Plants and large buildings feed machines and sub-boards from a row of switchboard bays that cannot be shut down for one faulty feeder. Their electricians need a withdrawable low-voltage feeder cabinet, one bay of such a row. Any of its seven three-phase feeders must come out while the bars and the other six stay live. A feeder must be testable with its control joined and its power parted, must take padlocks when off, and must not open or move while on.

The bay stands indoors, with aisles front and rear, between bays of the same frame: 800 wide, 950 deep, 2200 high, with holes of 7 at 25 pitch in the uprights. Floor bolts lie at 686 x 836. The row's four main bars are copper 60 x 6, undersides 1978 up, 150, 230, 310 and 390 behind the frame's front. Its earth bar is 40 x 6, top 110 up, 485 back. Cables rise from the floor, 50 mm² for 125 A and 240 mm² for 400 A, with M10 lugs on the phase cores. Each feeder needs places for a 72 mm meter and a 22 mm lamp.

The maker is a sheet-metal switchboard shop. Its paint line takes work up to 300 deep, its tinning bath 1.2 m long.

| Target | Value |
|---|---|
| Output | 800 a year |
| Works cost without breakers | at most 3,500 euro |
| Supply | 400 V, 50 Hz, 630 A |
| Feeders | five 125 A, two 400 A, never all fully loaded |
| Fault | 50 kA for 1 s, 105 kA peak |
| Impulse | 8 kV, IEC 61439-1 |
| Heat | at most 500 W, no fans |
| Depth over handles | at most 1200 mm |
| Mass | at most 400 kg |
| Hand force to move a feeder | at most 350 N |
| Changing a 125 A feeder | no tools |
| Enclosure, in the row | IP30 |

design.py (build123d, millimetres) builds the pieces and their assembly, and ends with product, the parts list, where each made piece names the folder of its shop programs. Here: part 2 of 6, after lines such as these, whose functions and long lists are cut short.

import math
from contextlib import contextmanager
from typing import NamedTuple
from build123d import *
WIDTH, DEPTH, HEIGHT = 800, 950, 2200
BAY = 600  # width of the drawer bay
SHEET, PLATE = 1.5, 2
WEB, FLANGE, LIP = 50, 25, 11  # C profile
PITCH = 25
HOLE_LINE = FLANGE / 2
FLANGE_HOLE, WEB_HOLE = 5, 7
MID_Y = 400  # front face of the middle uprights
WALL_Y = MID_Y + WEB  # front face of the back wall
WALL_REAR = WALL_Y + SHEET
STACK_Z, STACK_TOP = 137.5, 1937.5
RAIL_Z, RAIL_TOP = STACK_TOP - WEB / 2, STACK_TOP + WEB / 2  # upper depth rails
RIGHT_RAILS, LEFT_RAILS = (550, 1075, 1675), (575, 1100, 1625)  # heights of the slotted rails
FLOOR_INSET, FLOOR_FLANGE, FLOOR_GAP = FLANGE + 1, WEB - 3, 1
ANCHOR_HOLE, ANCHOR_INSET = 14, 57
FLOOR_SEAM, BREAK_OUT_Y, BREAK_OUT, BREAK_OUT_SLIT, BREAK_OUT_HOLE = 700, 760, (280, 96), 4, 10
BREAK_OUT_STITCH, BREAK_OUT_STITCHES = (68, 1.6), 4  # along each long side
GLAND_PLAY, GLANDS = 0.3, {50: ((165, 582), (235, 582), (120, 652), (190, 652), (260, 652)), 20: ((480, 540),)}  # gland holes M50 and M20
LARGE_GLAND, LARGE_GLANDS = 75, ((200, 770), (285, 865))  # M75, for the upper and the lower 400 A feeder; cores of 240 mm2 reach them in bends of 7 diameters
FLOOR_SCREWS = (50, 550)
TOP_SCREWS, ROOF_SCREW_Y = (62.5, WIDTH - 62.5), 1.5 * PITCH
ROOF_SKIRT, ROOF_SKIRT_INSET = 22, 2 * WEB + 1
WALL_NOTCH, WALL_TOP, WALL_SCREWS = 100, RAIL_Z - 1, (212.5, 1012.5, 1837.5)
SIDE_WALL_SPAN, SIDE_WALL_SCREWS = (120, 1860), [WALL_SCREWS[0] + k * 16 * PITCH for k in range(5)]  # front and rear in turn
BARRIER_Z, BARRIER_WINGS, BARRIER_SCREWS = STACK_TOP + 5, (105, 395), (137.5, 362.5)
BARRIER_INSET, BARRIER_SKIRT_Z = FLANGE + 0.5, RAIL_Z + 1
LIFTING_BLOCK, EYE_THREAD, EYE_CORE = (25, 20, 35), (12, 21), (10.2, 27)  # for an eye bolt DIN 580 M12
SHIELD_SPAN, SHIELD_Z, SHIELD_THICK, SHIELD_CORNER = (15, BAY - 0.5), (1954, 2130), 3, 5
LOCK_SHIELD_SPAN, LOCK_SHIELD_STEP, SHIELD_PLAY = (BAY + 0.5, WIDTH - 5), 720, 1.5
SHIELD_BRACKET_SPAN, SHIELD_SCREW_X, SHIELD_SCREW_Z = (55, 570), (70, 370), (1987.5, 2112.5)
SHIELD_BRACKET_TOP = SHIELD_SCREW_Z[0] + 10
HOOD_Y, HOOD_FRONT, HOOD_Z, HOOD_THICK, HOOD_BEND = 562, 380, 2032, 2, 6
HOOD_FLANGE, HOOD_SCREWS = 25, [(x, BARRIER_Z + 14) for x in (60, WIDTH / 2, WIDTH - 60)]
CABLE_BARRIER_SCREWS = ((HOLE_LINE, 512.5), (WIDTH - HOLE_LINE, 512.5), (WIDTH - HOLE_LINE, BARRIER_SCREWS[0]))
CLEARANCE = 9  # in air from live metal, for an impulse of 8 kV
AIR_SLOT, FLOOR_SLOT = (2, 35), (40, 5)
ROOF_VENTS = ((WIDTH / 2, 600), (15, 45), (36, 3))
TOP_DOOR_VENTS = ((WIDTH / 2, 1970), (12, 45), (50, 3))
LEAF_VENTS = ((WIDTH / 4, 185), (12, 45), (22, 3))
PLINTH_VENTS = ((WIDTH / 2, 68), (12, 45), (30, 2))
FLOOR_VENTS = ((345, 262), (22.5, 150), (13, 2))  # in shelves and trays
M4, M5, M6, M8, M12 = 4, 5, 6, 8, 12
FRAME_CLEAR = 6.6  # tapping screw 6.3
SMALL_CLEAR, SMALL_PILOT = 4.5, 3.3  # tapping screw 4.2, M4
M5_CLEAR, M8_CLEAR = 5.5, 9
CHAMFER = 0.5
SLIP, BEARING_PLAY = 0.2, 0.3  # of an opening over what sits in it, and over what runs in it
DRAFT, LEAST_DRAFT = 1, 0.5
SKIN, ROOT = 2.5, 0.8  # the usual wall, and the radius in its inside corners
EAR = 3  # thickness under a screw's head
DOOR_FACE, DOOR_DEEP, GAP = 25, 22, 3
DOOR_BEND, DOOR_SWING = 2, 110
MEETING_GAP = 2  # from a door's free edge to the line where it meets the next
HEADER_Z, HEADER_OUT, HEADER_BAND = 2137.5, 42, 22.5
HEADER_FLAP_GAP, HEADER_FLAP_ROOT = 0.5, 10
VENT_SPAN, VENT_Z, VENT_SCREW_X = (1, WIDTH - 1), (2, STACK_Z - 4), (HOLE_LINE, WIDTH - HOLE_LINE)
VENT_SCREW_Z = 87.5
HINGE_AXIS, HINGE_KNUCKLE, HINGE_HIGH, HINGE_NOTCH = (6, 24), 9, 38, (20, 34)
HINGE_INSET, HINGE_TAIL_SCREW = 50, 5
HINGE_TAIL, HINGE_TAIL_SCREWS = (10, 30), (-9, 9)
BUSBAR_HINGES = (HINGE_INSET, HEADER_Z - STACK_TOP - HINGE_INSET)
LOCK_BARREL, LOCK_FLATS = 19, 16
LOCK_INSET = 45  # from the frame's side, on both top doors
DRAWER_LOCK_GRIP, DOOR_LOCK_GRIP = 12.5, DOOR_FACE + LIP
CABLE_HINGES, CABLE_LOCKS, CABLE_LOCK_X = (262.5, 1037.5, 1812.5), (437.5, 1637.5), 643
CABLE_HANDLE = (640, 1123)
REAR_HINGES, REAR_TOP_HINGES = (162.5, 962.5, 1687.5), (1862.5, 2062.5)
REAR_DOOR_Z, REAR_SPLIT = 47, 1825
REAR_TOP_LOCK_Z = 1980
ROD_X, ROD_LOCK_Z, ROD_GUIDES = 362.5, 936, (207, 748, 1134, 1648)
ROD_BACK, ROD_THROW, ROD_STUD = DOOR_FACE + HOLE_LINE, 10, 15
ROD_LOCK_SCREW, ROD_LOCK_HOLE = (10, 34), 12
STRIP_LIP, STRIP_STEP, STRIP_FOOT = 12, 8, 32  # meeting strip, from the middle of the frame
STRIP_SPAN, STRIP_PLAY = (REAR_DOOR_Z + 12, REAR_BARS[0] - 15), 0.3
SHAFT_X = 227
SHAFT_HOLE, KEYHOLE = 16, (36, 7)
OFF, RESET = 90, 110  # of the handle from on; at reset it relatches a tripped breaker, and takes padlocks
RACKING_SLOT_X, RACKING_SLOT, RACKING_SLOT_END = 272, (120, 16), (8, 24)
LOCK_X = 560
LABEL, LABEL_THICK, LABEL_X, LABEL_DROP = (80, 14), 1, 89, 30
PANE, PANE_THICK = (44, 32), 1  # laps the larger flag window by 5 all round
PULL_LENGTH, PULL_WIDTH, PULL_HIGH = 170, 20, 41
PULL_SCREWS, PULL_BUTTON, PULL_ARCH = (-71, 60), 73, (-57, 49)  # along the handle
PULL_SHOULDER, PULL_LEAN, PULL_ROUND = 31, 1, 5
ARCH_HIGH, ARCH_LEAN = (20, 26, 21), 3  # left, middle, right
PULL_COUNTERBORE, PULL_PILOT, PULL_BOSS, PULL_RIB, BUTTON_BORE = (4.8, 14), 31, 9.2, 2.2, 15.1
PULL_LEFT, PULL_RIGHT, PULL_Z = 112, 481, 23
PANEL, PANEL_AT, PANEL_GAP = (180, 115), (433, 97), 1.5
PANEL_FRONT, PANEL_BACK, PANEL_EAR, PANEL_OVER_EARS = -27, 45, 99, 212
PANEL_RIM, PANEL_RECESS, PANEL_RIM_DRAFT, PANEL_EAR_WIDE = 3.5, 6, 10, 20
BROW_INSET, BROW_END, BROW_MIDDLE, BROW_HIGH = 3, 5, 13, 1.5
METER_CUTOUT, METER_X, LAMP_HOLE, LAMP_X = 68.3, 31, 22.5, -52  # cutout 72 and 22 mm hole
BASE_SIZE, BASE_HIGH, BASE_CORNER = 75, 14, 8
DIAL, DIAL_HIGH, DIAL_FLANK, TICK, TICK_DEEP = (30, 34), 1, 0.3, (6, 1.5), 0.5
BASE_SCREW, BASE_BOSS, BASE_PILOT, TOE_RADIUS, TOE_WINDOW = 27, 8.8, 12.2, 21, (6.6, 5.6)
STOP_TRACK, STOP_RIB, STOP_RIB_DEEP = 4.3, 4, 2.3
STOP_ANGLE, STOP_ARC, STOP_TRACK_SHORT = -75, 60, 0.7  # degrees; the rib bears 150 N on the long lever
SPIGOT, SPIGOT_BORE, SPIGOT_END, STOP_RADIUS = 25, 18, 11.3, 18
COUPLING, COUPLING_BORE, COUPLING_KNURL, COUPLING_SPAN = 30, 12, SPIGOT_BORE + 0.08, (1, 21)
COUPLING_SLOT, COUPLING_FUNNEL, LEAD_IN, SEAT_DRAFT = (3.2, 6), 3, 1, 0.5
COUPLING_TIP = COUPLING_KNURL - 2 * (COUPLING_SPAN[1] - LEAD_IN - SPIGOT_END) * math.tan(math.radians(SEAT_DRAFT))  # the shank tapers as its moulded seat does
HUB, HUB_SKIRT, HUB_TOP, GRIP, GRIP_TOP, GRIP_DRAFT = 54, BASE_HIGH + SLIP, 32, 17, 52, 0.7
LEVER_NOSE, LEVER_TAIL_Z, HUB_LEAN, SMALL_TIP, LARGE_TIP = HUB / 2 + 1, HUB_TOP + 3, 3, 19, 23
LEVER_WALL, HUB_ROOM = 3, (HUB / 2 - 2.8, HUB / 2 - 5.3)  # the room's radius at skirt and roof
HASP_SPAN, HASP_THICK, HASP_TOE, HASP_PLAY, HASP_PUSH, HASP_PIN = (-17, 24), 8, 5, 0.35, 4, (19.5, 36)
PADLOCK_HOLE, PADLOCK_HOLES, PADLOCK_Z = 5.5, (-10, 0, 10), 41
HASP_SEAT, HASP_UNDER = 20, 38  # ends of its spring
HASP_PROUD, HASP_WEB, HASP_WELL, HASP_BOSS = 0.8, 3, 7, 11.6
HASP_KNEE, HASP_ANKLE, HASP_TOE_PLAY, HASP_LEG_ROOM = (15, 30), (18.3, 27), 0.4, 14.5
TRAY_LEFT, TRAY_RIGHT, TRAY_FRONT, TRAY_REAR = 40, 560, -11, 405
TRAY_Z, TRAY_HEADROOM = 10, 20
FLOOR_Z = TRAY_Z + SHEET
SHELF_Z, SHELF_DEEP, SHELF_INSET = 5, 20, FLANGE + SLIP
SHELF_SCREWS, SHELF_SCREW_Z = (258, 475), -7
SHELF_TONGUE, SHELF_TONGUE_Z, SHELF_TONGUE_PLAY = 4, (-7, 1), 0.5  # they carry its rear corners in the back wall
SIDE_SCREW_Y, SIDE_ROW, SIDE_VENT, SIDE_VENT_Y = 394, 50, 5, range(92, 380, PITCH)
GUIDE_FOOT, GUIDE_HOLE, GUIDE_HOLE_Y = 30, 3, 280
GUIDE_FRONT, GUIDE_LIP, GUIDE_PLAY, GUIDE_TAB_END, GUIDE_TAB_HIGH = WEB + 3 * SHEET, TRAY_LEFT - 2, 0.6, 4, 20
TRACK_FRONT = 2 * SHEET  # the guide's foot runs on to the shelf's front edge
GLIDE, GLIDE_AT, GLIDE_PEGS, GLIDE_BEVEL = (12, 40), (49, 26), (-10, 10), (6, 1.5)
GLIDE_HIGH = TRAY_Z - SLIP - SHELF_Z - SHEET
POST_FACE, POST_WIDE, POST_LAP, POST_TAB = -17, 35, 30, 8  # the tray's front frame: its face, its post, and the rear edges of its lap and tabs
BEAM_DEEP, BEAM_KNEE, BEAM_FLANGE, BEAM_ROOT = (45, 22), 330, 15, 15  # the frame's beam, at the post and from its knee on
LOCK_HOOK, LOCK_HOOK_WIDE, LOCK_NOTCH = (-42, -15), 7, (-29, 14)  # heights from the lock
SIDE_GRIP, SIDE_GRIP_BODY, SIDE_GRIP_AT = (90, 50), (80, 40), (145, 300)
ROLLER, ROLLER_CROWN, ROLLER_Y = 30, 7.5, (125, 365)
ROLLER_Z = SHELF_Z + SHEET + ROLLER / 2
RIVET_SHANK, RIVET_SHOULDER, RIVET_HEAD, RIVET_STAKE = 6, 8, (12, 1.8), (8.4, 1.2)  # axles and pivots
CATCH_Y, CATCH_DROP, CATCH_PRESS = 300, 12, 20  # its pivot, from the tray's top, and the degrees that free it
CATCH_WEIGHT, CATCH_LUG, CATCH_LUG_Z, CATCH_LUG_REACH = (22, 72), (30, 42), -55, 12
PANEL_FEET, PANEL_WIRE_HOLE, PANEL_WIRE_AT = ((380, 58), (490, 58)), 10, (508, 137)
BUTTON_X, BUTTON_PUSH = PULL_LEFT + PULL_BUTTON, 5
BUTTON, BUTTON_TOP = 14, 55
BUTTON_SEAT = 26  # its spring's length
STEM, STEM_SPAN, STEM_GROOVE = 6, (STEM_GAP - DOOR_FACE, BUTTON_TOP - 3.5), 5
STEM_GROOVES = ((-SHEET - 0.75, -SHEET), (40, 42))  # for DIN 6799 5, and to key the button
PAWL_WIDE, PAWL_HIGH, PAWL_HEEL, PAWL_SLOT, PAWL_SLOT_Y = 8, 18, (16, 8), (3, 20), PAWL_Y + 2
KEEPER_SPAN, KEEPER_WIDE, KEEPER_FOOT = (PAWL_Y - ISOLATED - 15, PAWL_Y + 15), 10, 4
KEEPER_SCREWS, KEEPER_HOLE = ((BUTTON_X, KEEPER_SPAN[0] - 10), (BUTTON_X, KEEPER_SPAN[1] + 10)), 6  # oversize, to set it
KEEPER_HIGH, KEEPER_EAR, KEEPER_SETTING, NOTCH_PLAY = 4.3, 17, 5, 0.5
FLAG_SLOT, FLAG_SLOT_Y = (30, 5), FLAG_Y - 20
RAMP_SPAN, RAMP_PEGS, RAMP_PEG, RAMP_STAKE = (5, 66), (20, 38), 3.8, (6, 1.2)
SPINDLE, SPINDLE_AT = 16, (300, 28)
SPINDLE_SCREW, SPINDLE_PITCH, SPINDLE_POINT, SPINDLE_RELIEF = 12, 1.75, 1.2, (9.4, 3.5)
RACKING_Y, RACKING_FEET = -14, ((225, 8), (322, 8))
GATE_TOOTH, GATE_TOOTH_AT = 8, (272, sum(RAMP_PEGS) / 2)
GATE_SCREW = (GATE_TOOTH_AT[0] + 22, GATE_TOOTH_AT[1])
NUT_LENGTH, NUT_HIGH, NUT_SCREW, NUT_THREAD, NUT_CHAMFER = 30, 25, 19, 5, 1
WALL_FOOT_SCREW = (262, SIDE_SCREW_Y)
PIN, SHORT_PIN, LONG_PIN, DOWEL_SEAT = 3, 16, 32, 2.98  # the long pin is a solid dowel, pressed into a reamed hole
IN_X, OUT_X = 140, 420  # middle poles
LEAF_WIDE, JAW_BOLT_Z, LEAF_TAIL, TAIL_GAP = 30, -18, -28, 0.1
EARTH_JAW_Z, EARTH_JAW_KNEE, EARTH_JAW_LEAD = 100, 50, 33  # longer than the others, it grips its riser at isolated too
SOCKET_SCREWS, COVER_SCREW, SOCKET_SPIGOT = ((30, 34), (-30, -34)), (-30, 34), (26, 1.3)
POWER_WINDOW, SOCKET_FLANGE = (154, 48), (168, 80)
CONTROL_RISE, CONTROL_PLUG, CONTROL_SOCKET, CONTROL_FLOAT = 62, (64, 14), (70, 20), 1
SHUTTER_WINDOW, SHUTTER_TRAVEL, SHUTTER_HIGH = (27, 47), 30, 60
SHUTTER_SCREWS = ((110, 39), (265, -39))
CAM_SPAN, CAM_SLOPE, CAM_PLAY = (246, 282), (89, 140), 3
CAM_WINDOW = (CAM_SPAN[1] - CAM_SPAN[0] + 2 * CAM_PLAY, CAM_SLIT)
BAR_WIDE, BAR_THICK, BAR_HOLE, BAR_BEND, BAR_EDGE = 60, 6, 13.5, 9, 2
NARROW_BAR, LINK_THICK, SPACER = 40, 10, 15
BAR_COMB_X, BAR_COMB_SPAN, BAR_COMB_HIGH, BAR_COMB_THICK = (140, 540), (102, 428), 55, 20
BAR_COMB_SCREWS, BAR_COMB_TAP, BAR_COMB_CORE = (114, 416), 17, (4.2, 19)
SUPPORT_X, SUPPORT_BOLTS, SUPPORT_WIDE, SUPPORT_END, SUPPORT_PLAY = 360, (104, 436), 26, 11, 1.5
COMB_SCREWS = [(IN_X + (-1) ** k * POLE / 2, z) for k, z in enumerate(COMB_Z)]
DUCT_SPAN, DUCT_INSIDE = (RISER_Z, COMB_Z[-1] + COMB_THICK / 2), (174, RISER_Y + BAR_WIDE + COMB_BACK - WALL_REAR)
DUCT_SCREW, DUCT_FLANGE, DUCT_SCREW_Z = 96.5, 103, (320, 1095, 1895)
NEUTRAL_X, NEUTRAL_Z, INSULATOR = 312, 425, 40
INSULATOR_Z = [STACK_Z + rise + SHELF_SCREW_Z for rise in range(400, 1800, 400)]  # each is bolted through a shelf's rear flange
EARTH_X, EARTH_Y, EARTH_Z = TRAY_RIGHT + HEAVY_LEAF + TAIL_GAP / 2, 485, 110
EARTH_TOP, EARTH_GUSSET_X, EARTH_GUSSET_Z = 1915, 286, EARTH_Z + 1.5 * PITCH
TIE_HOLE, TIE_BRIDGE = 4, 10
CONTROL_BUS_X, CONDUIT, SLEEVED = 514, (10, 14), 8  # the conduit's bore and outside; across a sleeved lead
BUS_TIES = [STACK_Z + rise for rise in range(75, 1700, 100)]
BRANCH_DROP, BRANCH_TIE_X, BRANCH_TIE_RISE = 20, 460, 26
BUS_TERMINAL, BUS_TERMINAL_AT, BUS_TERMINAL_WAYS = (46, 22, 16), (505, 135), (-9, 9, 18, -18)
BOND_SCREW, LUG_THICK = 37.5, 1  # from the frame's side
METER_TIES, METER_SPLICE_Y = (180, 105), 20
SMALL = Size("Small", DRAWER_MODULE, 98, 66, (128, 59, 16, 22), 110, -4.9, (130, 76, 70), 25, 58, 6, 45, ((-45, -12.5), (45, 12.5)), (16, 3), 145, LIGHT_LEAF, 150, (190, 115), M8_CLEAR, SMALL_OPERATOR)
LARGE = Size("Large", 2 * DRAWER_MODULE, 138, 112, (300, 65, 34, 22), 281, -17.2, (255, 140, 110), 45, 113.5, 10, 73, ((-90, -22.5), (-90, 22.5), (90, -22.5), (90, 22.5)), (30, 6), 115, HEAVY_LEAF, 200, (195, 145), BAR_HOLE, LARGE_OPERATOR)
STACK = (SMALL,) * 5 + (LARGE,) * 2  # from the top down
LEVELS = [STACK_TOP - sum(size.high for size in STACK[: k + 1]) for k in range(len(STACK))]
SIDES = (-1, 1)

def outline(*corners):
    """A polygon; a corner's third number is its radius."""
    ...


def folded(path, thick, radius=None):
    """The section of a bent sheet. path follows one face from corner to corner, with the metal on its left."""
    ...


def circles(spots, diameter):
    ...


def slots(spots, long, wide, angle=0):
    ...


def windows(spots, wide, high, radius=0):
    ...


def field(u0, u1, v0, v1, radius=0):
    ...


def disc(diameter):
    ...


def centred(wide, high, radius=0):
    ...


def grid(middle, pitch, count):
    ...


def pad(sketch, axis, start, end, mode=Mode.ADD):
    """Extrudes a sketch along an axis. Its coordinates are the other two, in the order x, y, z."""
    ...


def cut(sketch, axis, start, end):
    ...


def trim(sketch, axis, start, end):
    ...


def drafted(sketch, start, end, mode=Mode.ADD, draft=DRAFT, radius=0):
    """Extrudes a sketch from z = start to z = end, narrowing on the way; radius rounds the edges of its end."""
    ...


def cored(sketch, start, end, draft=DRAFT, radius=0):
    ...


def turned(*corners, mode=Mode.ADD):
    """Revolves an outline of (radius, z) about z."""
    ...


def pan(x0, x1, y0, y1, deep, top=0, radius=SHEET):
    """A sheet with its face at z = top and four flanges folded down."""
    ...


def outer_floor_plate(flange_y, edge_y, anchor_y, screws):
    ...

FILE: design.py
def make_rear_floor_plate():
    middle = (WIDTH / 2, BREAK_OUT_Y)
    with BuildPart() as plate:
        outer_floor_plate(DEPTH - FLANGE, FLOOR_SEAM + FLOOR_GAP / 2, DEPTH - ANCHOR_INSET, [])
        cut(windows(grid(middle, BREAK_OUT, (2, 1)), BREAK_OUT_SLIT, BREAK_OUT[1]), "z", 0, PLATE)  # sides of a break-out cable entry
        cut(circles(grid(middle, BREAK_OUT, (2, 2)), BREAK_OUT_HOLE), "z", 0, PLATE)
        stitches = grid(middle, (BREAK_OUT_STITCH[0] + PLATE, BREAK_OUT[1]), (BREAK_OUT_STITCHES, 2))
        cut(windows(stitches, *BREAK_OUT_STITCH), "z", 0, PLATE)  # it hangs by six bridges
        cut(circles(LARGE_GLANDS, LARGE_GLAND + GLAND_PLAY), "z", 0, PLATE)
    return plate.part


def make_roof():
    top, low = HEIGHT + SHEET, HEIGHT - ROOF_SKIRT
    eyes = grid((WIDTH / 2, DEPTH / 2), (WIDTH - 2 * PLATE - LIFTING_BLOCK[1], DEPTH - 3 * WEB), (2, 2))
    with BuildPart() as roof:
        pad(field(2 * SHEET, WIDTH - 2 * SHEET, FLANGE, DEPTH - FLANGE), "z", HEIGHT, top)
        pad(folded([(WIDTH, low), (WIDTH, top), (0, top), (0, low)], SHEET), "y", ROOF_SKIRT_INSET, DEPTH - ROOF_SKIRT_INSET)
        cut(circles([(x, y) for x in TOP_SCREWS for y in (ROOF_SCREW_Y, DEPTH - ROOF_SCREW_Y)], FRAME_CLEAR), "z", HEIGHT, top)
        cut(circles(eyes, EYE_THREAD[0] + 1), "z", HEIGHT, top)
        cut(windows(grid(*ROOF_VENTS), *AIR_SLOT), "z", HEIGHT, top)
    return roof.part


def make_header():
    """Its origin is the middle of the frame's top edge. A flap folded down from the top closes each end."""
    half, low, bend = WIDTH / 2, HEADER_Z - HEIGHT, 2 * SHEET
    knee, face = (-HEADER_OUT, SHEET - HEADER_BAND), half - SHEET - HEADER_FLAP_GAP
    with BuildPart() as header:
        pad(folded([(FLANGE - 1, SHEET), (-HEADER_OUT, SHEET), knee, (-DOOR_FACE, low), (-GAP, low)], SHEET), "x", -face, face)
        for side in SIDES:
            cut(field(-HEADER_OUT, FLANGE, -SHEET, SHEET), "x", side * (half - bend), side * half)
            pad(outline((-HEADER_FLAP_GAP, -SHEET), (-HEADER_OUT, -SHEET), knee, (-DOOR_FACE, low), (-HEADER_FLAP_GAP, low)), "x", side * (half - SHEET), side * half)
        pad(folded([(half, -HEADER_FLAP_ROOT), (half, SHEET), (-half, SHEET), (-half, -HEADER_FLAP_ROOT)], SHEET), "y", bend - HEADER_OUT, -HEADER_FLAP_GAP)
        cut(circles([(x - half, HOLE_LINE) for x in TOP_SCREWS], FRAME_CLEAR), "z", 0, SHEET)
    return header.part


def make_vent_panel():
    with BuildPart() as panel:
        pan(*VENT_SPAN, *VENT_Z, DOOR_FACE)
        cut(windows(grid(*PLINTH_VENTS), *AIR_SLOT), "z", -SHEET, 0)
        cut(circles([(x, VENT_SCREW_Z) for x in VENT_SCREW_X], FRAME_CLEAR), "z", -SHEET, 0)
    return panel.part


def floor_vents():
    return slots(grid(*FLOOR_VENTS), *FLOOR_SLOT, 90)


def shelf_tongues(levels, play=0):
    """Seen from the front; the play lies beside and above them."""
    low, high = SHELF_TONGUE_Z
    spots = [spot for level in levels for spot in grid((BAY / 2, level + (low + high + play) / 2), (BAY - 2 * SHELF_INSET - SHEET, 0), (2, 1))]
    return windows(spots, SHEET + 2 * play, high - low + play)


def glide_pegs(x):
    return [(x, GLIDE_AT[1] + y) for y in GLIDE_PEGS]


def make_shelf():
    with BuildPart() as shelf:
        pan(SHELF_INSET, BAY - SHELF_INSET, 0, WALL_Y, SHELF_DEEP, SHELF_Z)
        pad(shelf_tongues([0]), "y", WALL_Y - SHELF_TONGUE, WALL_Y + SHELF_TONGUE)
        cut(floor_vents(), "z", 0, SHELF_Z)
        cut(windows([(BUTTON_X, sum(KEEPER_SPAN) / 2)], KEEPER_WIDE + 2 * SLIP, KEEPER_SPAN[1] - KEEPER_SPAN[0] + KEEPER_SETTING), "z", 0, SHELF_Z)
        cut(windows([GATE_TOOTH_AT], GATE_TOOTH + 2 * BEARING_PLAY, KEEPER_WIDE + 2 * BEARING_PLAY), "z", 0, SHELF_Z)
        cut(circles([*KEEPER_SCREWS, GATE_SCREW], SMALL_PILOT), "z", 0, SHELF_Z)
        cut(circles([(size.ramp_x, y) for size in (SMALL, LARGE) for y in RAMP_PEGS], RAMP_PEG + 0.2), "z", 0, SHELF_Z)
        cut(circles([(x, SHELF_SCREW_Z) for x in SHELF_SCREWS], FLANGE_HOLE), "y", WALL_Y - SHEET, WALL_Y)
        cut(circles([(NEUTRAL_X, SHELF_SCREW_Z)], M8_CLEAR), "y", WALL_Y - SHEET, WALL_Y)
        cut(circles(glide_pegs(GLIDE_AT[0]) + glide_pegs(BAY - GLIDE_AT[0]), RAMP_PEG + SLIP), "z", 0, SHELF_Z)
        cut(circles([(y, SHELF_SCREW_Z) for y in (WEB + HOLE_LINE, MID_Y - HOLE_LINE)], WEB_HOLE), "x", 0, BAY)
    return shelf.part


def make_left_guide():
    """The rollers' channel. It is spot-welded to the shelf, and its tab is screwed to the front upright."""
    top, tab = SHELF_Z + 2 * SHEET + ROLLER + GUIDE_PLAY, GUIDE_TAB_HIGH / 2
    with BuildPart() as guide:
        pad(folded([(GUIDE_LIP, top), (FLANGE, top), (FLANGE, SHELF_Z), (FLANGE + GUIDE_FOOT, SHELF_Z)], SHEET), "y", GUIDE_FRONT, MID_Y)
        pad(folded([(GUIDE_TAB_END, WEB), (FLANGE + SHEET, WEB), (FLANGE + SHEET, GUIDE_FRONT + SHEET)], SHEET), "z", PITCH - tab, PITCH + tab)
        pad(field(FLANGE + 2.5 * SHEET, FLANGE + GUIDE_FOOT, TRACK_FRONT, GUIDE_FRONT), "z", SHELF_Z, SHELF_Z + SHEET)
        cut(circles(glide_pegs(GLIDE_AT[0]), RAMP_PEG + SLIP), "z", SHELF_Z, SHELF_Z + SHEET)
        cut(circles([(HOLE_LINE, PITCH)], FRAME_CLEAR), "y", WEB, WEB + SHEET)
        cut(circles([(GUIDE_HOLE_Y, ROLLER_Z)], GUIDE_HOLE), "x", FLANGE, FLANGE + SHEET)
    return guide.part


def make_right_guide():
    with BuildPart() as guide:
        mirror(make_left_guide(), about=Plane.YZ.offset(BAY / 2))
    return guide.part


def glide_with_pegs(length):
    (wide, long), (run, drop) = GLIDE, GLIDE_BEVEL
    with BuildPart() as glide:
        drafted(centred(wide, long, 2), 0, GLIDE_HIGH)
        for end, inward in ((-long / 2, run), (long / 2, -run)):
            cut(outline((end, GLIDE_HIGH - drop), (end + inward, GLIDE_HIGH), (end, GLIDE_HIGH)), "x", -wide, wide)
        pad(circles([(0, y) for y in GLIDE_PEGS], RAMP_PEG), "z", -length, 0)
    return glide.part


def make_glide():
    """Heat-staked through track and shelf. Once the front rollers have run out, it carries the tray's edge clear of keeper and ramp."""
    head, high = RAMP_STAKE
    with BuildPart() as glide:
        add(glide_with_pegs(2 * SHEET))
        pad(circles([(0, y) for y in GLIDE_PEGS], head), "z", -2 * SHEET - high, -2 * SHEET)
    return glide.part


def shelf_screws():
    """An insulator's bolt takes the place of the screw beside it."""
    heights = [level + SHELF_SCREW_Z for level in LEVELS]
    return [(SHELF_SCREWS[0], z) for z in heights if z not in INSULATOR_Z] + [(SHELF_SCREWS[1], z) for z in heights]


def make_back_wall():
    """One window serves all three poles of a plug, so that no steel rings a single phase."""
    plugs = [level + size.plug_z for size, level in zip(STACK, LEVELS)]
    nuts = [(SPINDLE_AT[0], level + SPINDLE_AT[1]) for size, level in zip(STACK, LEVELS) if size is LARGE]
    clear = [(x, z) for x in (HOLE_LINE, BAY - HOLE_LINE) for z in WALL_SCREWS] + [(x, WEB / 2) for x in FLOOR_SCREWS]
    clear += shelf_screws()
    per_plug = [*SHUTTER_SCREWS, *((OUT_X - x, z) for x, z in (*SOCKET_SCREWS, COVER_SCREW))]
    pilots = [(x, plug + z) for plug in plugs for x, z in per_plug] + [(IN_X + side * DUCT_SCREW, z) for side in SIDES for z in DUCT_SCREW_Z]
    with BuildPart() as wall:
        pad(outline((FLOOR_INSET, GAP), (BAY - GAP, GAP), (BAY - GAP, WALL_TOP), (GAP, WALL_TOP), (GAP, WALL_NOTCH), (FLOOR_INSET, WALL_NOTCH)), "y", 0, SHEET)
        pad(field(IN_X - DUCT_FLANGE, IN_X + DUCT_FLANGE, LEVELS[0], DUCT_SPAN[1], 3), "y", 0, SHEET)  # rises with the duct
        for openings in (
            windows([(0, z) for z in LEFT_RAILS], WEB + 2, WEB),
            windows([(OUT_X, z) for z in plugs], *POWER_WINDOW, 2),
            windows([(IN_X, z) for z in plugs], *POWER_WINDOW, 2),
            windows([(sum(CAM_SPAN) / 2, z) for z in plugs], *CAM_WINDOW),
            windows([(OUT_X, z + CONTROL_RISE) for z in plugs], *(side + CONTROL_FLOAT for side in CONTROL_SOCKET)),
            shelf_tongues(LEVELS, SHELF_TONGUE_PLAY),
            circles(clear, FRAME_CLEAR),
            circles([*pilots, BUS_TERMINAL_AT], SMALL_PILOT),
            circles([(CONTROL_BUS_X + side * TIE_BRIDGE / 2, z) for side in SIDES for z in BUS_TIES], TIE_HOLE),
            circles([(BRANCH_TIE_X, z + CONTROL_RISE + BRANCH_TIE_RISE + side * TIE_BRIDGE / 2) for side in SIDES for z in plugs], TIE_HOLE),
            circles(COMB_SCREWS, SMALL_CLEAR),
            circles([(NEUTRAL_X, z) for z in INSULATOR_Z], M8_CLEAR),
            circles([(EARTH_GUSSET_X, EARTH_GUSSET_Z)], FLANGE_HOLE),
            windows([(EARTH_X, level + EARTH_JAW_Z) for level in LEVELS], *SHUTTER_WINDOW, 2),
            circles(nuts, SPINDLE_SCREW + 2),
            circles([(x + side * NUT_SCREW, z) for x, z in nuts for side in SIDES], M5_CLEAR),
        ):
            cut(openings, "y", 0, SHEET)
    return wall.part


def make_side_wall():
    """Parts the drawers from the cable bay. Its flanges lie on a divider and on the middle upright, and end under the gussets."""
    reach, bend = FLANGE - GAP, DOOR_BEND + SHEET
    with BuildPart() as wall:
        pad(folded([(BAY - reach, MID_Y - SHEET), (BAY, MID_Y - SHEET), (BAY, WEB), (BAY + reach, WEB)], SHEET, DOOR_BEND), "z", *SIDE_WALL_SPAN)
        pad(field(WEB + 2 * bend, MID_Y - 2 * bend, LEVELS[0], WALL_TOP, 3), "x", BAY, BAY + SHEET)
        cut(circles([(BAY + HOLE_LINE, z) for z in SIDE_WALL_SCREWS[::2]], FRAME_CLEAR), "y", WEB, WEB + SHEET)
        cut(slots([(BAY - HOLE_LINE, z) for z in SIDE_WALL_SCREWS[1::2]], FRAME_CLEAR + 2, FRAME_CLEAR), "y", MID_Y - SHEET, MID_Y)
    return wall.part


def make_top_barrier():
    """Hangs between the upper rails, over the top drawer, and carries the main bars."""
    left, right, bend = BARRIER_INSET, BAY - BARRIER_INSET, 2 * SHEET
    under = BARRIER_Z - SHEET
    with BuildPart() as barrier:
        pad(folded([(WALL_Y, BARRIER_SKIRT_Z), (WALL_Y, BARRIER_Z), (0, BARRIER_Z), (0, BARRIER_Z - SHELF_DEEP)], SHEET), "x", left + bend, right - bend)
        pad(folded([(GAP, RAIL_TOP), (left, RAIL_TOP), (left, under), (right, under), (right, RAIL_TOP), (BAY - GAP, RAIL_TOP)], SHEET), "y", *BARRIER_WINGS)
        cut(circles([(x, y) for x in (HOLE_LINE, BAY - HOLE_LINE) for y in BARRIER_SCREWS], FRAME_CLEAR), "z", RAIL_TOP, RAIL_TOP + SHEET)
        cut(circles([(SUPPORT_X, y) for y in SUPPORT_BOLTS], FRAME_CLEAR), "z", under, BARRIER_Z)
        cut(circles([(x, y) for x in BAR_COMB_X for y in BAR_COMB_SCREWS], M5_CLEAR), "z", under, BARRIER_Z)
        cut(circles([(BOND_SCREW, HOLE_LINE)], FLANGE_HOLE), "z", under, BARRIER_Z)
        cut(circles(link_comb_screws(), SMALL_CLEAR), "z", under, BARRIER_Z)
    return barrier.part


def make_cable_barrier():
    """Floors the rest of the busbar room, over the cable bay and round the risers; its rear flange carries the hood."""
    left, right, bend, under = BARRIER_INSET, WIDTH - BARRIER_INSET, 2 * SHEET, BARRIER_Z - SHEET
    front, rear, edge = WALL_REAR + EAR + SHEET, HOOD_Y - 2 * bend, BAY + PLATE
    right_wing = [(right, under), (right, RAIL_TOP), (WIDTH - GAP, RAIL_TOP)]
    duct, neutral = DUCT_INSIDE[0] / 2 + EAR + PLATE, NARROW_BAR / 2 + CLEARANCE
    with BuildPart() as barrier:
        pad(folded([(GAP, RAIL_TOP), (left, RAIL_TOP), (left, under), *right_wing], SHEET), "y", front, rear)
        pad(folded([(edge, under), *right_wing], SHEET), "y", BARRIER_WINGS[0], front)
        pad(field(edge, right - 2 * bend, WEB + PLATE, front), "z", under, BARRIER_Z)
        pad(field(edge + FLANGE, right - 2 * bend, FLANGE + PLATE, front), "z", under, BARRIER_Z)
        pad(folded([(rear, under), (HOOD_Y, under), (HOOD_Y, BARRIER_Z + HOOD_FLANGE)], SHEET), "x", left + 2 * bend, right - 2 * bend)
        cut(field(IN_X - duct, IN_X + duct, WALL_Y, WALL_REAR + DUCT_INSIDE[1] + EAR + PLATE, 3), "z", under, BARRIER_Z)
        cut(field(NEUTRAL_X - neutral, NEUTRAL_X + neutral, WALL_Y, WALL_REAR + INSULATOR + BAR_THICK + CLEARANCE, 3), "z", under, BARRIER_Z)
        cut(circles(CABLE_BARRIER_SCREWS, FRAME_CLEAR), "z", RAIL_TOP, RAIL_TOP + SHEET)
        cut(circles(HOOD_SCREWS, FLANGE_HOLE), "y", HOOD_Y - SHEET, HOOD_Y)
    return barrier.part


def make_busbar_hood():
    """Clear sheet, folded hot. It stands behind the risers' heads and reaches forward over them and their links."""
    inset = FLANGE + GAP
    with BuildPart() as hood:
        pad(folded([(HOOD_FRONT, HOOD_Z), (HOOD_Y, HOOD_Z), (HOOD_Y, BARRIER_Z + SHEET)], HOOD_THICK, HOOD_BEND), "x", inset, WIDTH - inset)
        cut(circles(HOOD_SCREWS, WEB_HOLE), "y", HOOD_Y, HOOD_Y + HOOD_THICK)
    return hood.part


def make_shield_bracket():
    """Spot-welded along the top barrier's front edge, which it stiffens."""
    with BuildPart() as bracket:
        pad(folded([(0, SHIELD_BRACKET_TOP), (0, BARRIER_Z), (FLANGE, BARRIER_Z)], SHEET), "x", *SHIELD_BRACKET_SPAN)
        cut(circles([(x, SHIELD_SCREW_Z[0]) for x in SHIELD_SCREW_X], FLANGE_HOLE), "y", 0, SHEET)
    return bracket.part


def shield_screws():
    return [(x, SHIELD_SCREW_Z[0]) for x in SHIELD_SCREW_X] + [(BAY - HOLE_LINE, z) for z in SHIELD_SCREW_Z]


def lock_shield_screws():
    return [(BAY + HOLE_LINE, z) for z in SHIELD_SCREW_Z]


def make_busbar_shield():
    """Keeps hands off the main bars while the busbar door is open. It lies on the left upright, round the hinges, and on a divider."""
    (left, right), (low, high), reach, half = SHIELD_SPAN, SHIELD_Z, TRAY_LEFT + SHIELD_PLAY, HINGE_TAIL[1] / 2 + SHIELD_PLAY
    corners = [(left, high), (right, high), (right, low), (left, low)]
    for z in (STACK_TOP + rise for rise in BUSBAR_HINGES):
        corners += [(left, z - half), (reach, z - half), (reach, z + half), (left, z + half)]
    with BuildPart() as shield:
        pad(outline(*[(*corner, SHIELD_CORNER) for corner in corners[::-1]]), "z", 0, SHIELD_THICK)
        cut(circles(shield_screws(), WEB_HOLE), "z", 0, SHIELD_THICK)
    return shield.part


def make_lock_shield():
    """Clear sheet, folded hot. It carries the shield on from the dividers, steps back behind the door's lock, and ends inside the right upright, on its rear lip."""
    (left, right), back = LOCK_SHIELD_SPAN, WEB - LIP
    with BuildPart() as shield:
        pad(folded([(right, back), (LOCK_SHIELD_STEP, back), (LOCK_SHIELD_STEP, 0), (left, 0)], HOOD_THICK, HOOD_BEND), "z", *SHIELD_Z)
        cut(circles(lock_shield_screws(), WEB_HOLE), "y", -HOOD_THICK, 0)
    return shield.part


# Doors


def lock_section(spots, play=0):
    with BuildSketch(mode=Mode.PRIVATE) as sketch:
        add(circles(spots, LOCK_BARREL + play))
        add(windows(spots, LOCK_FLATS + play, 2 * LOCK_BARREL), mode=Mode.INTERSECT)
    return sketch.sketch


def door_leaf(free_edge, low, high, hinges, locks=()):
    """Hinged at x = 0, between the gaps at y = low and y = high."""
    pan(*sorted((math.copysign(GAP, free_edge), free_edge)), low + GAP, high - GAP, DOOR_DEEP, radius=DOOR_BEND)
    cut(windows([(0, y) for y in hinges], 2 * HINGE_NOTCH[0], HINGE_NOTCH[1] + SLIP), "z", -DOOR_DEEP, 0)
    for spot in locks:
        cut(lock_section([spot], SLIP), "z", -SHEET, 0)


def pull_screws():
    return [(PULL_LEFT + x, PULL_Z) for x in PULL_SCREWS] + [(PULL_RIGHT - x, PULL_Z) for x in PULL_SCREWS]


def base_screws(x=0, y=0):
    return [(x + side * BASE_SCREW, y + side * BASE_SCREW) for side in SIDES]


def drawer_door(size):
    shaft = [(SHAFT_X, size.shaft_z)]
    door_leaf(BAY - MEETING_GAP, 0, size.high, size.hinges, [(LOCK_X, y) for y in size.locks])
    for openings in (
        windows([PANEL_AT], *(side + 2 * PANEL_GAP for side in PANEL), 2),
        windows([size.window[:2]], *size.window[2:], 1),
        circles(shaft, SHAFT_HOLE),
        slots(shaft, *KEYHOLE),  # the shaft's pin passes only with the handle at off
        circles(pull_screws() + base_screws(*shaft[0]), SMALL_CLEAR),
    ):
        cut(openings, "z", -SHEET, 0)


def make_small_door():
    with BuildPart() as door:
        drawer_door(SMALL)
        cut(circles([(BUTTON_X, PULL_Z)], STEM + BEARING_PLAY), "z", -SHEET, 0)
    return door.part


def make_large_door():
    middle = (RACKING_SLOT_X, SPINDLE_AT[1])
    with BuildPart() as door:
        drawer_door(LARGE)
        cut(windows([middle], *RACKING_SLOT), "z", -SHEET, 0)  # opens on the racking gear
        cut(windows(grid(middle, (RACKING_SLOT[0] - RACKING_SLOT_END[0], 0), (2, 1)), *RACKING_SLOT_END, 2), "z", -SHEET, 0)
    return door.part


def make_busbar_door():
    high = HEADER_Z - STACK_TOP
    with BuildPart() as door:
        door_leaf(WIDTH - GAP, 0, high, (HINGE_INSET, high - HINGE_INSET), [(WIDTH - LOCK_INSET, high / 2)])
    return door.part


def make_cable_door():
    with BuildPart() as door:
        door_leaf(BAY + MEETING_GAP - WIDTH, STACK_Z, STACK_TOP, CABLE_HINGES, [(CABLE_LOCK_X - WIDTH, y) for y in CABLE_LOCKS])
        cut(circles([(CABLE_HANDLE[0] - WIDTH, CABLE_HANDLE[1] - x) for x in PULL_SCREWS], SMALL_CLEAR), "z", -SHEET, 0)
    return door.part


def make_rear_top_door():
    with BuildPart() as door:
        door_leaf(WIDTH - GAP, REAR_SPLIT, HEADER_Z, REAR_TOP_HINGES, [(WIDTH - LOCK_INSET, REAR_TOP_LOCK_Z)])
        cut(windows(grid(*TOP_DOOR_VENTS), *AIR_SLOT), "z", -SHEET, 0)
    return door.part


def rear_leaf(side):
    door_leaf(side * (WIDTH / 2 - MEETING_GAP), REAR_DOOR_Z, REAR_SPLIT, REAR_HINGES)
    cut(windows([(side * x, y) for x, y in grid(*LEAF_VENTS)], *AIR_SLOT), "z", -SHEET, 0)


def rod_lock_screws(x=0, y=0):
    return [(x + side * ROD_LOCK_SCREW[0], y + side * ROD_LOCK_SCREW[1]) for side in SIDES]


def make_rear_left_door():
    with BuildPart() as door:
        rear_leaf(-1)
        cut(circles([(-ROD_X, ROD_LOCK_Z)], ROD_LOCK_HOLE), "z", -SHEET, 0)
        cut(circles(rod_lock_screws(-ROD_X, ROD_LOCK_Z), SMALL_CLEAR), "z", -SHEET, 0)
        cut(circles([(-ROD_X - ROD_STUD, y) for y in ROD_GUIDES], M4), "z", -SHEET, 0)
    return door.part


def make_rear_right_door():
    with BuildPart() as door:
        rear_leaf(1)
    return door.part


def make_meeting_strip():
    """Spot-welded inside the right rear leaf; the left leaf shuts on its lip."""
    edge, lip = WIDTH / 2, -DOOR_DEEP - STRIP_PLAY
    with BuildPart() as strip:
        pad(folded([(edge + STRIP_LIP, lip), (edge - STRIP_STEP, lip), (edge - STRIP_STEP, -SHEET), (edge - STRIP_FOOT, -SHEET)], SHEET, DOOR_BEND), "y", *STRIP_SPAN)
    return strip.part


# Handles and instrument panel


def bow(wall=0):
    """A pull handle's ends and crown from the side; with a wall, the room inside them."""
    end, shoulder = PULL_LENGTH / 2 - wall, PULL_SHOULDER - wall
    with BuildSketch(mode=Mode.PRIVATE) as sketch:
        with BuildLine():
            Polyline((PULL_LEAN - end, shoulder), (-end, 0), (end, 0), (end - PULL_LEAN, shoulder))
            ThreePointArc((end - PULL_LEAN, shoulder), (0, PULL_HIGH - wall), (PULL_LEAN - end, shoulder))
        make_face()
        fillet(sketch.vertices().group_by(Axis.Y)[-1], PULL_ROUND - wall)
    return sketch.sketch


def arch():
    """The room for the fingers under a pull handle."""
    left, right = PULL_ARCH
    start, crown, end = zip((left + ARCH_LEAN, 0, right - ARCH_LEAN), ARCH_HIGH)
    with BuildSketch(mode=Mode.PRIVATE) as sketch:
        with BuildLine():
            Polyline(start, (left, 0), (right, 0), end)
            ThreePointArc(end, crown, start)
        make_face()
        fillet(sketch.vertices().sort_by(Axis.Y)[-2:], PULL_ROUND)
    return sketch.sketch


def pull_shell():
    """Hollow from below; cross ribs close its feet and tie the screws' bosses to the walls."""
    bosses = [(x, 0) for x in PULL_SCREWS]
    ribs = bosses + [(x + side * (PULL_RIB + SLIP) / 2, 0) for x, side in zip(PULL_ARCH, SIDES)]
    with BuildPart(mode=Mode.PRIVATE) as room:
        drafted(centred(PULL_LENGTH + 4, PULL_WIDTH - 2 * SKIN), 0, PULL_HIGH)
        trim(bow(SKIN), "y", -PULL_WIDTH, PULL_WIDTH)
        cored(circles(bosses, PULL_BOSS), PULL_HIGH, 0, LEAST_DRAFT)
        cored(windows(ribs, PULL_RIB, PULL_WIDTH), PULL_HIGH, 0, LEAST_DRAFT)
    drafted(centred(PULL_LENGTH + 4, PULL_WIDTH), 0, PULL_HIGH + 1)
    trim(bow(), "y", -PULL_WIDTH, PULL_WIDTH)
    cut(arch(), "y", -PULL_WIDTH, PULL_WIDTH)
    add(room.part, mode=Mode.SUBTRACT)
    cored(circles(bosses, PULL_COUNTERBORE[0]), 0, PULL_COUNTERBORE[1], LEAST_DRAFT)
    cored(circles(bosses, SMALL_PILOT), PULL_COUNTERBORE[1], PULL_PILOT, LEAST_DRAFT)


def make_pull_handle():
    with BuildPart() as handle:
        pull_shell()
    return handle.part


def make_release_handle():
    with BuildPart() as handle:
        pull_shell()
        cored(circles([(PULL_BUTTON, 0)], BUTTON_BORE), 0, PULL_HIGH, LEAST_DRAFT)
    return handle.part

def make_button_stem():
    """Passes through the door, z = 0, to the latch; an E-clip keeps it in."""
    (tip, top), radius = STEM_SPAN, STEM / 2
    with BuildPart() as stem:
        turned((0, tip), (radius - CHAMFER, tip), (radius, tip + CHAMFER), (radius, top), (0, top))
        for start, end in STEM_GROOVES:
            turned((STEM_GROOVE / 2, start), (radius, start), (radius, end), (STEM_GROOVE / 2, end), mode=Mode.SUBTRACT)
    return stem.part


def make_release_button():
    """Moulded over its stem."""
    with BuildPart() as button:
        turned((0, BUTTON_SEAT), (BUTTON / 2, BUTTON_SEAT), (BUTTON / 2 - 0.3, BUTTON_TOP, 5), (0, BUTTON_TOP))
        add(make_button_stem(), mode=Mode.SUBTRACT)
    return button.part


def stop_arc(start, size, wide):
    with BuildSketch(mode=Mode.PRIVATE) as sketch:
        with BuildLine(mode=Mode.PRIVATE):
            line = CenterArc((0, 0), STOP_RADIUS, start, size)
        SlotArc(line, wide)
    return sketch.sketch


def make_handle_base():
    under, top, (inner, outer) = BASE_HIGH - SKIN, BASE_HIGH + DIAL_HIGH, DIAL
    with BuildPart() as base:
        drafted(centred(BASE_SIZE, BASE_SIZE, BASE_CORNER), 0, BASE_HIGH)
        fillet(base.edges().group_by(Axis.Z)[-1], SKIN)
        cored(centred(BASE_SIZE - 2 * SKIN, BASE_SIZE - 2 * SKIN, BASE_CORNER - SKIN), 0, under, radius=ROOT)
        drafted(circles(base_screws(), BASE_BOSS), under, 0)
        cored(circles(base_screws(), SMALL_PILOT), 0, BASE_PILOT, LEAST_DRAFT)
        turned((inner - DIAL_FLANK, BASE_HIGH), (outer + DIAL_FLANK, BASE_HIGH), (outer, top), (inner, top))
        turned((inner, under), (outer - DIAL_HIGH, under), (outer - 1.5 * DIAL_HIGH, top - SKIN), (inner + DIAL_HIGH, top - SKIN), mode=Mode.SUBTRACT)  # keeps the wall even
        with BuildSketch(Plane.XY.offset(top)):  # ticks for on, tripped, off and reset
            for angle in (0, OFF / 2, OFF, RESET):
                with PolarLocations(sum(DIAL) / 2, 1, 90 + angle):
                    Rectangle(*TICK)
        extrude(amount=-TICK_DEEP, mode=Mode.SUBTRACT)
        with BuildSketch(Plane.XY.offset(under)):
            Circle((SPIGOT + BEARING_PLAY) / 2)
            add(stop_arc(STOP_ANGLE + STOP_TRACK_SHORT, STOP_ARC + RESET - 2 * STOP_TRACK_SHORT, STOP_TRACK))  # its ends stop the lever
            with PolarLocations(TOE_RADIUS, 1, 90 + RESET):
                Rectangle(*TOE_WINDOW)  # takes the hasp's toe
        extrude(amount=SKIN, mode=Mode.SUBTRACT)
    return base.part


def lever_relief(reach):
    """The room for the fingers under a lever's grip, seen along x."""
    return outline((-reach, HUB_SKIRT), (-LEVER_NOSE, HUB_SKIRT), (-LEVER_NOSE - HUB_LEAN, LEVER_TAIL_Z), (-reach, LEVER_TAIL_Z))


def lever_cross_holes():
    return circles([(y, PADLOCK_Z) for y in PADLOCK_HOLES], PADLOCK_HOLE) + circles([HASP_PIN], PIN)


def handle_lever(length, tip):
    skirt, under, wall = HUB_SKIRT, HUB_TOP - LEVER_WALL, LEVER_WALL
    nose, half, spigot, slot, toe = LEVER_NOSE, GRIP / 2, SPIGOT / 2, HASP_THICK / 2 + HASP_PLAY, HASP_TOE / 2 + HASP_TOE_PLAY
    hollow = outline((wall - tip / 2, wall - length, 2), (tip / 2 - wall, wall - length, 2), (half - wall, HASP_SPAN[0] - wall), (wall - half, HASP_SPAN[0] - wall))
    with BuildPart() as lever:
        drafted(outline((-tip / 2, -length, 5), (tip / 2, -length, 5), (half, -nose), (half, nose, 4), (-half, nose, 4), (-half, -nose)), skirt, GRIP_TOP, draft=GRIP_DRAFT)
        fillet(lever.edges().group_by(Axis.Z)[-1], 2)
        cut(lever_relief(length + 1), "x", -tip, tip)
        turned((0, skirt), (HUB / 2, skirt), (HUB / 2 - HUB_LEAN, HUB_TOP, 5), (0, HUB_TOP))
        turned((0, skirt), (HUB_ROOM[0], skirt), (HUB_ROOM[1], under, 2), (0, under), mode=Mode.SUBTRACT)
        cored(hollow, skirt, GRIP_TOP - wall, GRIP_DRAFT)
        turned((0, SPIGOT_END), (spigot, SPIGOT_END), (spigot, skirt), (spigot + 0.2, under), (0, under))
        cored(disc(SPIGOT_BORE), SPIGOT_END, under, SEAT_DRAFT)  # seat of the coupling
        drafted(stop_arc(STOP_ANGLE, STOP_ARC, STOP_RIB), under, BASE_HIGH - STOP_RIB_DEEP, draft=LEAST_DRAFT)  # stop rib
        drafted(field(-toe - wall, toe + wall, spigot - SKIN, nose - SKIN), under, skirt, draft=LEAST_DRAFT)  # cheeks that back the hasp's toe
        drafted(disc(HASP_BOSS), under, HASP_SEAT - SKIN)
        cored(disc(HASP_WELL), HUB_TOP, HASP_SEAT)  # well for the hasp's spring
        cored(field(-slot, slot, *HASP_SPAN), GRIP_TOP, HUB_TOP, LEAST_DRAFT)
        cored(field(-toe, toe, HASP_LEG_ROOM, HASP_SPAN[1]), skirt, HUB_TOP, LEAST_DRAFT)
        cut(lever_cross_holes(), "x", -GRIP, GRIP)
    return lever.part


def make_small_lever():
    return handle_lever(SMALL.lever, SMALL_TIP)


def make_large_lever():
    return handle_lever(LARGE.lever, LARGE_TIP)


def make_shaft_coupling():
    """Its knurl is pressed into the lever, which its shoulder keeps in the base. As the door shuts, funnel and slot take up the shaft and its pin."""
    (mouth, end), (wide, deep) = COUPLING_SPAN, COUPLING_SLOT
    rim, bore, tip = COUPLING / 2, COUPLING_BORE / 2, COUPLING_TIP / 2
    funnel = [(bore, end), (bore, mouth + COUPLING_FUNNEL), (bore + COUPLING_FUNNEL, mouth)]
    flank = [(wide / 2 + LEAD_IN, mouth), (wide / 2, mouth + LEAD_IN), (wide / 2, mouth + deep)]
    with BuildPart() as coupling:
        turned(*funnel, (rim, mouth), (rim, SPIGOT_END), (COUPLING_KNURL / 2, SPIGOT_END), (tip, end - LEAD_IN), (tip - LEAD_IN, end))
        cut(outline(*flank, *[(-x, z) for x, z in flank[::-1]]), "y", -COUPLING, COUPLING)
    return coupling.part


def make_hasp():
    """Lying on its side. Pushed in at reset, its toe enters the base and its holes line up with the lever's for padlocks.
    The shaft's pin then lies across the door's keyhole, so that the padlocks keep the door shut as well."""
    back, front, top, toe = HASP_SPAN[0] + HASP_PLAY, HASP_SPAN[1] - HASP_PLAY, GRIP_TOP + HASP_PROUD, BASE_HIGH + HASP_TOE_PLAY
    with BuildPart() as hasp:
        drafted(outline((back, HASP_UNDER), (front, HASP_UNDER), (front, top, 2), (back, top, 2)), 0, HASP_THICK / 2)
        drafted(outline((HASP_KNEE[0], HASP_UNDER + 1), HASP_KNEE, HASP_ANKLE, (HASP_ANKLE[0], toe), (front, toe), (front, HASP_UNDER + 1)), 0, HASP_TOE / 2)
        cored(field(back + SKIN, front - SKIN, HASP_UNDER + SKIN, top - SKIN, 1), HASP_THICK / 2, HASP_WEB / 2)
        cut(circles([(x, PADLOCK_Z + HASP_PUSH) for x in PADLOCK_HOLES], PADLOCK_HOLE), "z", 0, HASP_THICK)
        cored(slots([(HASP_PIN[0], HASP_PIN[1] + HASP_PUSH / 2)], HASP_PUSH + PIN + SLIP, PIN + HASP_PLAY, 90), HASP_THICK / 2, 0)
        mirror(about=Plane.XY)
    return hasp.part


def brows(wall=0):
    """The raised arches over and under the instruments; with a wall, the hollows behind them."""
    x, rim = PANEL[0] / 2 - BROW_INSET - wall, PANEL[1] / 2 - BROW_INSET
    with BuildSketch(mode=Mode.PRIVATE) as sketch:
        with BuildLine():
            ends = Polyline((-x, rim - BROW_END + wall), (-x, rim - wall / 2), (x, rim - wall / 2), (x, rim - BROW_END + wall))
            ThreePointArc(ends @ 1, (0, rim - BROW_MIDDLE + wall), ends @ 0)
        make_face()
        mirror(about=Plane.XZ)
    return sketch.sketch


def make_instrument_panel():
    """A box on the drawer that looks through the door; its open back is z = 0."""
    deep = PANEL_BACK - PANEL_FRONT
    spread = 2 * deep * math.tan(math.radians(DRAFT))
    wide, high, face = PANEL[0] + spread, PANEL[1] + spread, deep - PANEL_RECESS
    with BuildPart() as panel:
        drafted(centred(wide, high, 4), 0, deep)
        drafted(centred(PANEL_OVER_EARS, PANEL_EAR_WIDE, 3), 0, EAR)
        cored(centred(wide - 2 * SKIN, high - 2 * SKIN, SKIN), 0, face - SKIN, radius=ROOT)
        cored(centred(PANEL[0] - 2 * PANEL_RIM, PANEL[1] - 2 * PANEL_RIM, 2), deep, face, PANEL_RIM_DRAFT)
        pad(brows(), "z", face, face + BROW_HIGH)
        cut(brows(SKIN), "z", face - SKIN, face - SKIN + BROW_HIGH)
        cut(windows([(METER_X, 0)], METER_CUTOUT, METER_CUTOUT), "z", face - SKIN, face)
        cut(circles([(LAMP_X, 0)], LAMP_HOLE), "z", face - SKIN, face)
        cut(circles([(side * PANEL_EAR, 0) for side in SIDES], SMALL_CLEAR), "z", 0, EAR)
    return panel.part


def make_label():
    with BuildPart() as label:
        pad(centred(*LABEL, 1), "z", 0, LABEL_THICK)
    return label.part


def make_window_pane():
    """Glued on the door over the flag's window, in either size of drawer."""
    with BuildPart() as pane:
        pad(centred(*PANE, 2), "z", 0, PANE_THICK)
    return pane.part


# Drawer: sheet metal


def catch_window():
    """Its lower and rear edges stop the catch's lug."""
    heel = Vector(CATCH_LUG[1], CATCH_LUG_Z).rotate(Axis.Z, CATCH_PRESS)
    return field(CATCH_LUG[0] - PLATE, heel.X, CATCH_LUG_Z, heel.Y + 2 * PLATE, 1)


def tray(size):
    left, right = (TRAY_LEFT, TRAY_LEFT + SHEET), (TRAY_RIGHT - SHEET, TRAY_RIGHT)
    cam = DRAWER_LOCK_GRIP - DOOR_FACE
    pad(folded([(TRAY_LEFT, size.top), (TRAY_LEFT, TRAY_Z), (TRAY_RIGHT, TRAY_Z), (TRAY_RIGHT, size.top)], SHEET), "y", TRAY_FRONT, TRAY_REAR)
    for z in size.locks:  # a hook for the lock's cam
        pad(field(cam - LOCK_HOOK_WIDE, 0, z + LOCK_HOOK[0], z + LOCK_HOOK[1], 2), "x", *right)
        cut(field(cam - SLIP / 2, 1, z + LOCK_NOTCH[0], z + LOCK_NOTCH[1]), "x", *right)
    cut(circles(size.hinge_screws, SMALL_CLEAR), "x", *left)
    cut(circles([(TRAY_REAR + JAW_BOLT_Z, EARTH_JAW_Z)], M8_CLEAR), "x", *right)
    for opening in (disc(RIVET_SHANK), catch_window()):
        cut(Pos(CATCH_Y, size.top - CATCH_DROP) * opening, "x", *right)
    cut(circles([(y, size.meter_tie_z + side * TIE_BRIDGE / 2) for y in METER_TIES for side in SIDES], TIE_HOLE), "x", *right)
    vents = [(y, z) for y in SIDE_VENT_Y for z in size.rows]
    if size is LARGE:
        vents = [spot for spot in vents if spot[1] != SIDE_GRIP_AT[1] or abs(spot[0] - SIDE_GRIP_AT[0]) > SIDE_GRIP[0] / 2 + SIDE_VENT]
        cut(windows([SIDE_GRIP_AT], *(side + SLIP for side in SIDE_GRIP_BODY), 2), "x", TRAY_LEFT, TRAY_RIGHT)
    for openings in (circles(vents, SIDE_VENT), circles(size.wall_screws, SMALL_CLEAR), circles([(y, ROLLER_Z) for y in ROLLER_Y], RIVET_SHANK)):
        cut(openings, "x", TRAY_LEFT, TRAY_RIGHT)
    for openings in (floor_vents(), circles([*size.plate_feet, *PANEL_FEET], SMALL_CLEAR), slots([(size.ramp_x, FLAG_SLOT_Y)], *FLAG_SLOT, 90)):
        cut(openings, "z", TRAY_Z, FLOOR_Z)


def make_small_tray():
    with BuildPart() as small:
        tray(SMALL)
        cut(windows([(BUTTON_X, PAWL_SLOT_Y)], *PAWL_SLOT), "z", TRAY_Z, FLOOR_Z)  # guides the pawl
    return small.part


def make_large_tray():
    with BuildPart() as large:
        tray(LARGE)
        cut(circles([*RACKING_FEET, WALL_FOOT_SCREW], SMALL_CLEAR), "z", TRAY_Z, FLOOR_Z)
    return large.part


def front_frame(size):
    """Spot-welded in the tray's mouth. Its post doubles and flanges the side that takes the hinges, and its beam leads the door's weight across to the other side."""
    left, right, top, bend = TRAY_LEFT + SHEET, TRAY_RIGHT - SHEET, size.top, 2.5 * PLATE
    post, (root, end) = left + POST_WIDE, BEAM_DEEP
    with BuildPart() as frame:
        pad(folded([(left, POST_LAP), (left, POST_FACE), (right, POST_FACE), (right, POST_TAB)], PLATE), "z", FLOOR_Z + bend, top - bend)
        pad(folded([(POST_FACE + BEAM_FLANGE, top), (POST_FACE, top), (POST_FACE, FLOOR_Z), (POST_TAB, FLOOR_Z)], PLATE), "x", left + bend, right - bend)
        cut(outline((post, 0), (BAY, 0), (BAY, top - end), (BEAM_KNEE, top - end), (post, top - root, BEAM_ROOT)), "y", POST_FACE, POST_LAP)
        cut(circles(size.hinge_screws, SMALL_CLEAR), "x", left, left + PLATE)
    return frame.part


def make_small_front_frame():
    return front_frame(SMALL)


def make_large_front_frame():
    return front_frame(LARGE)
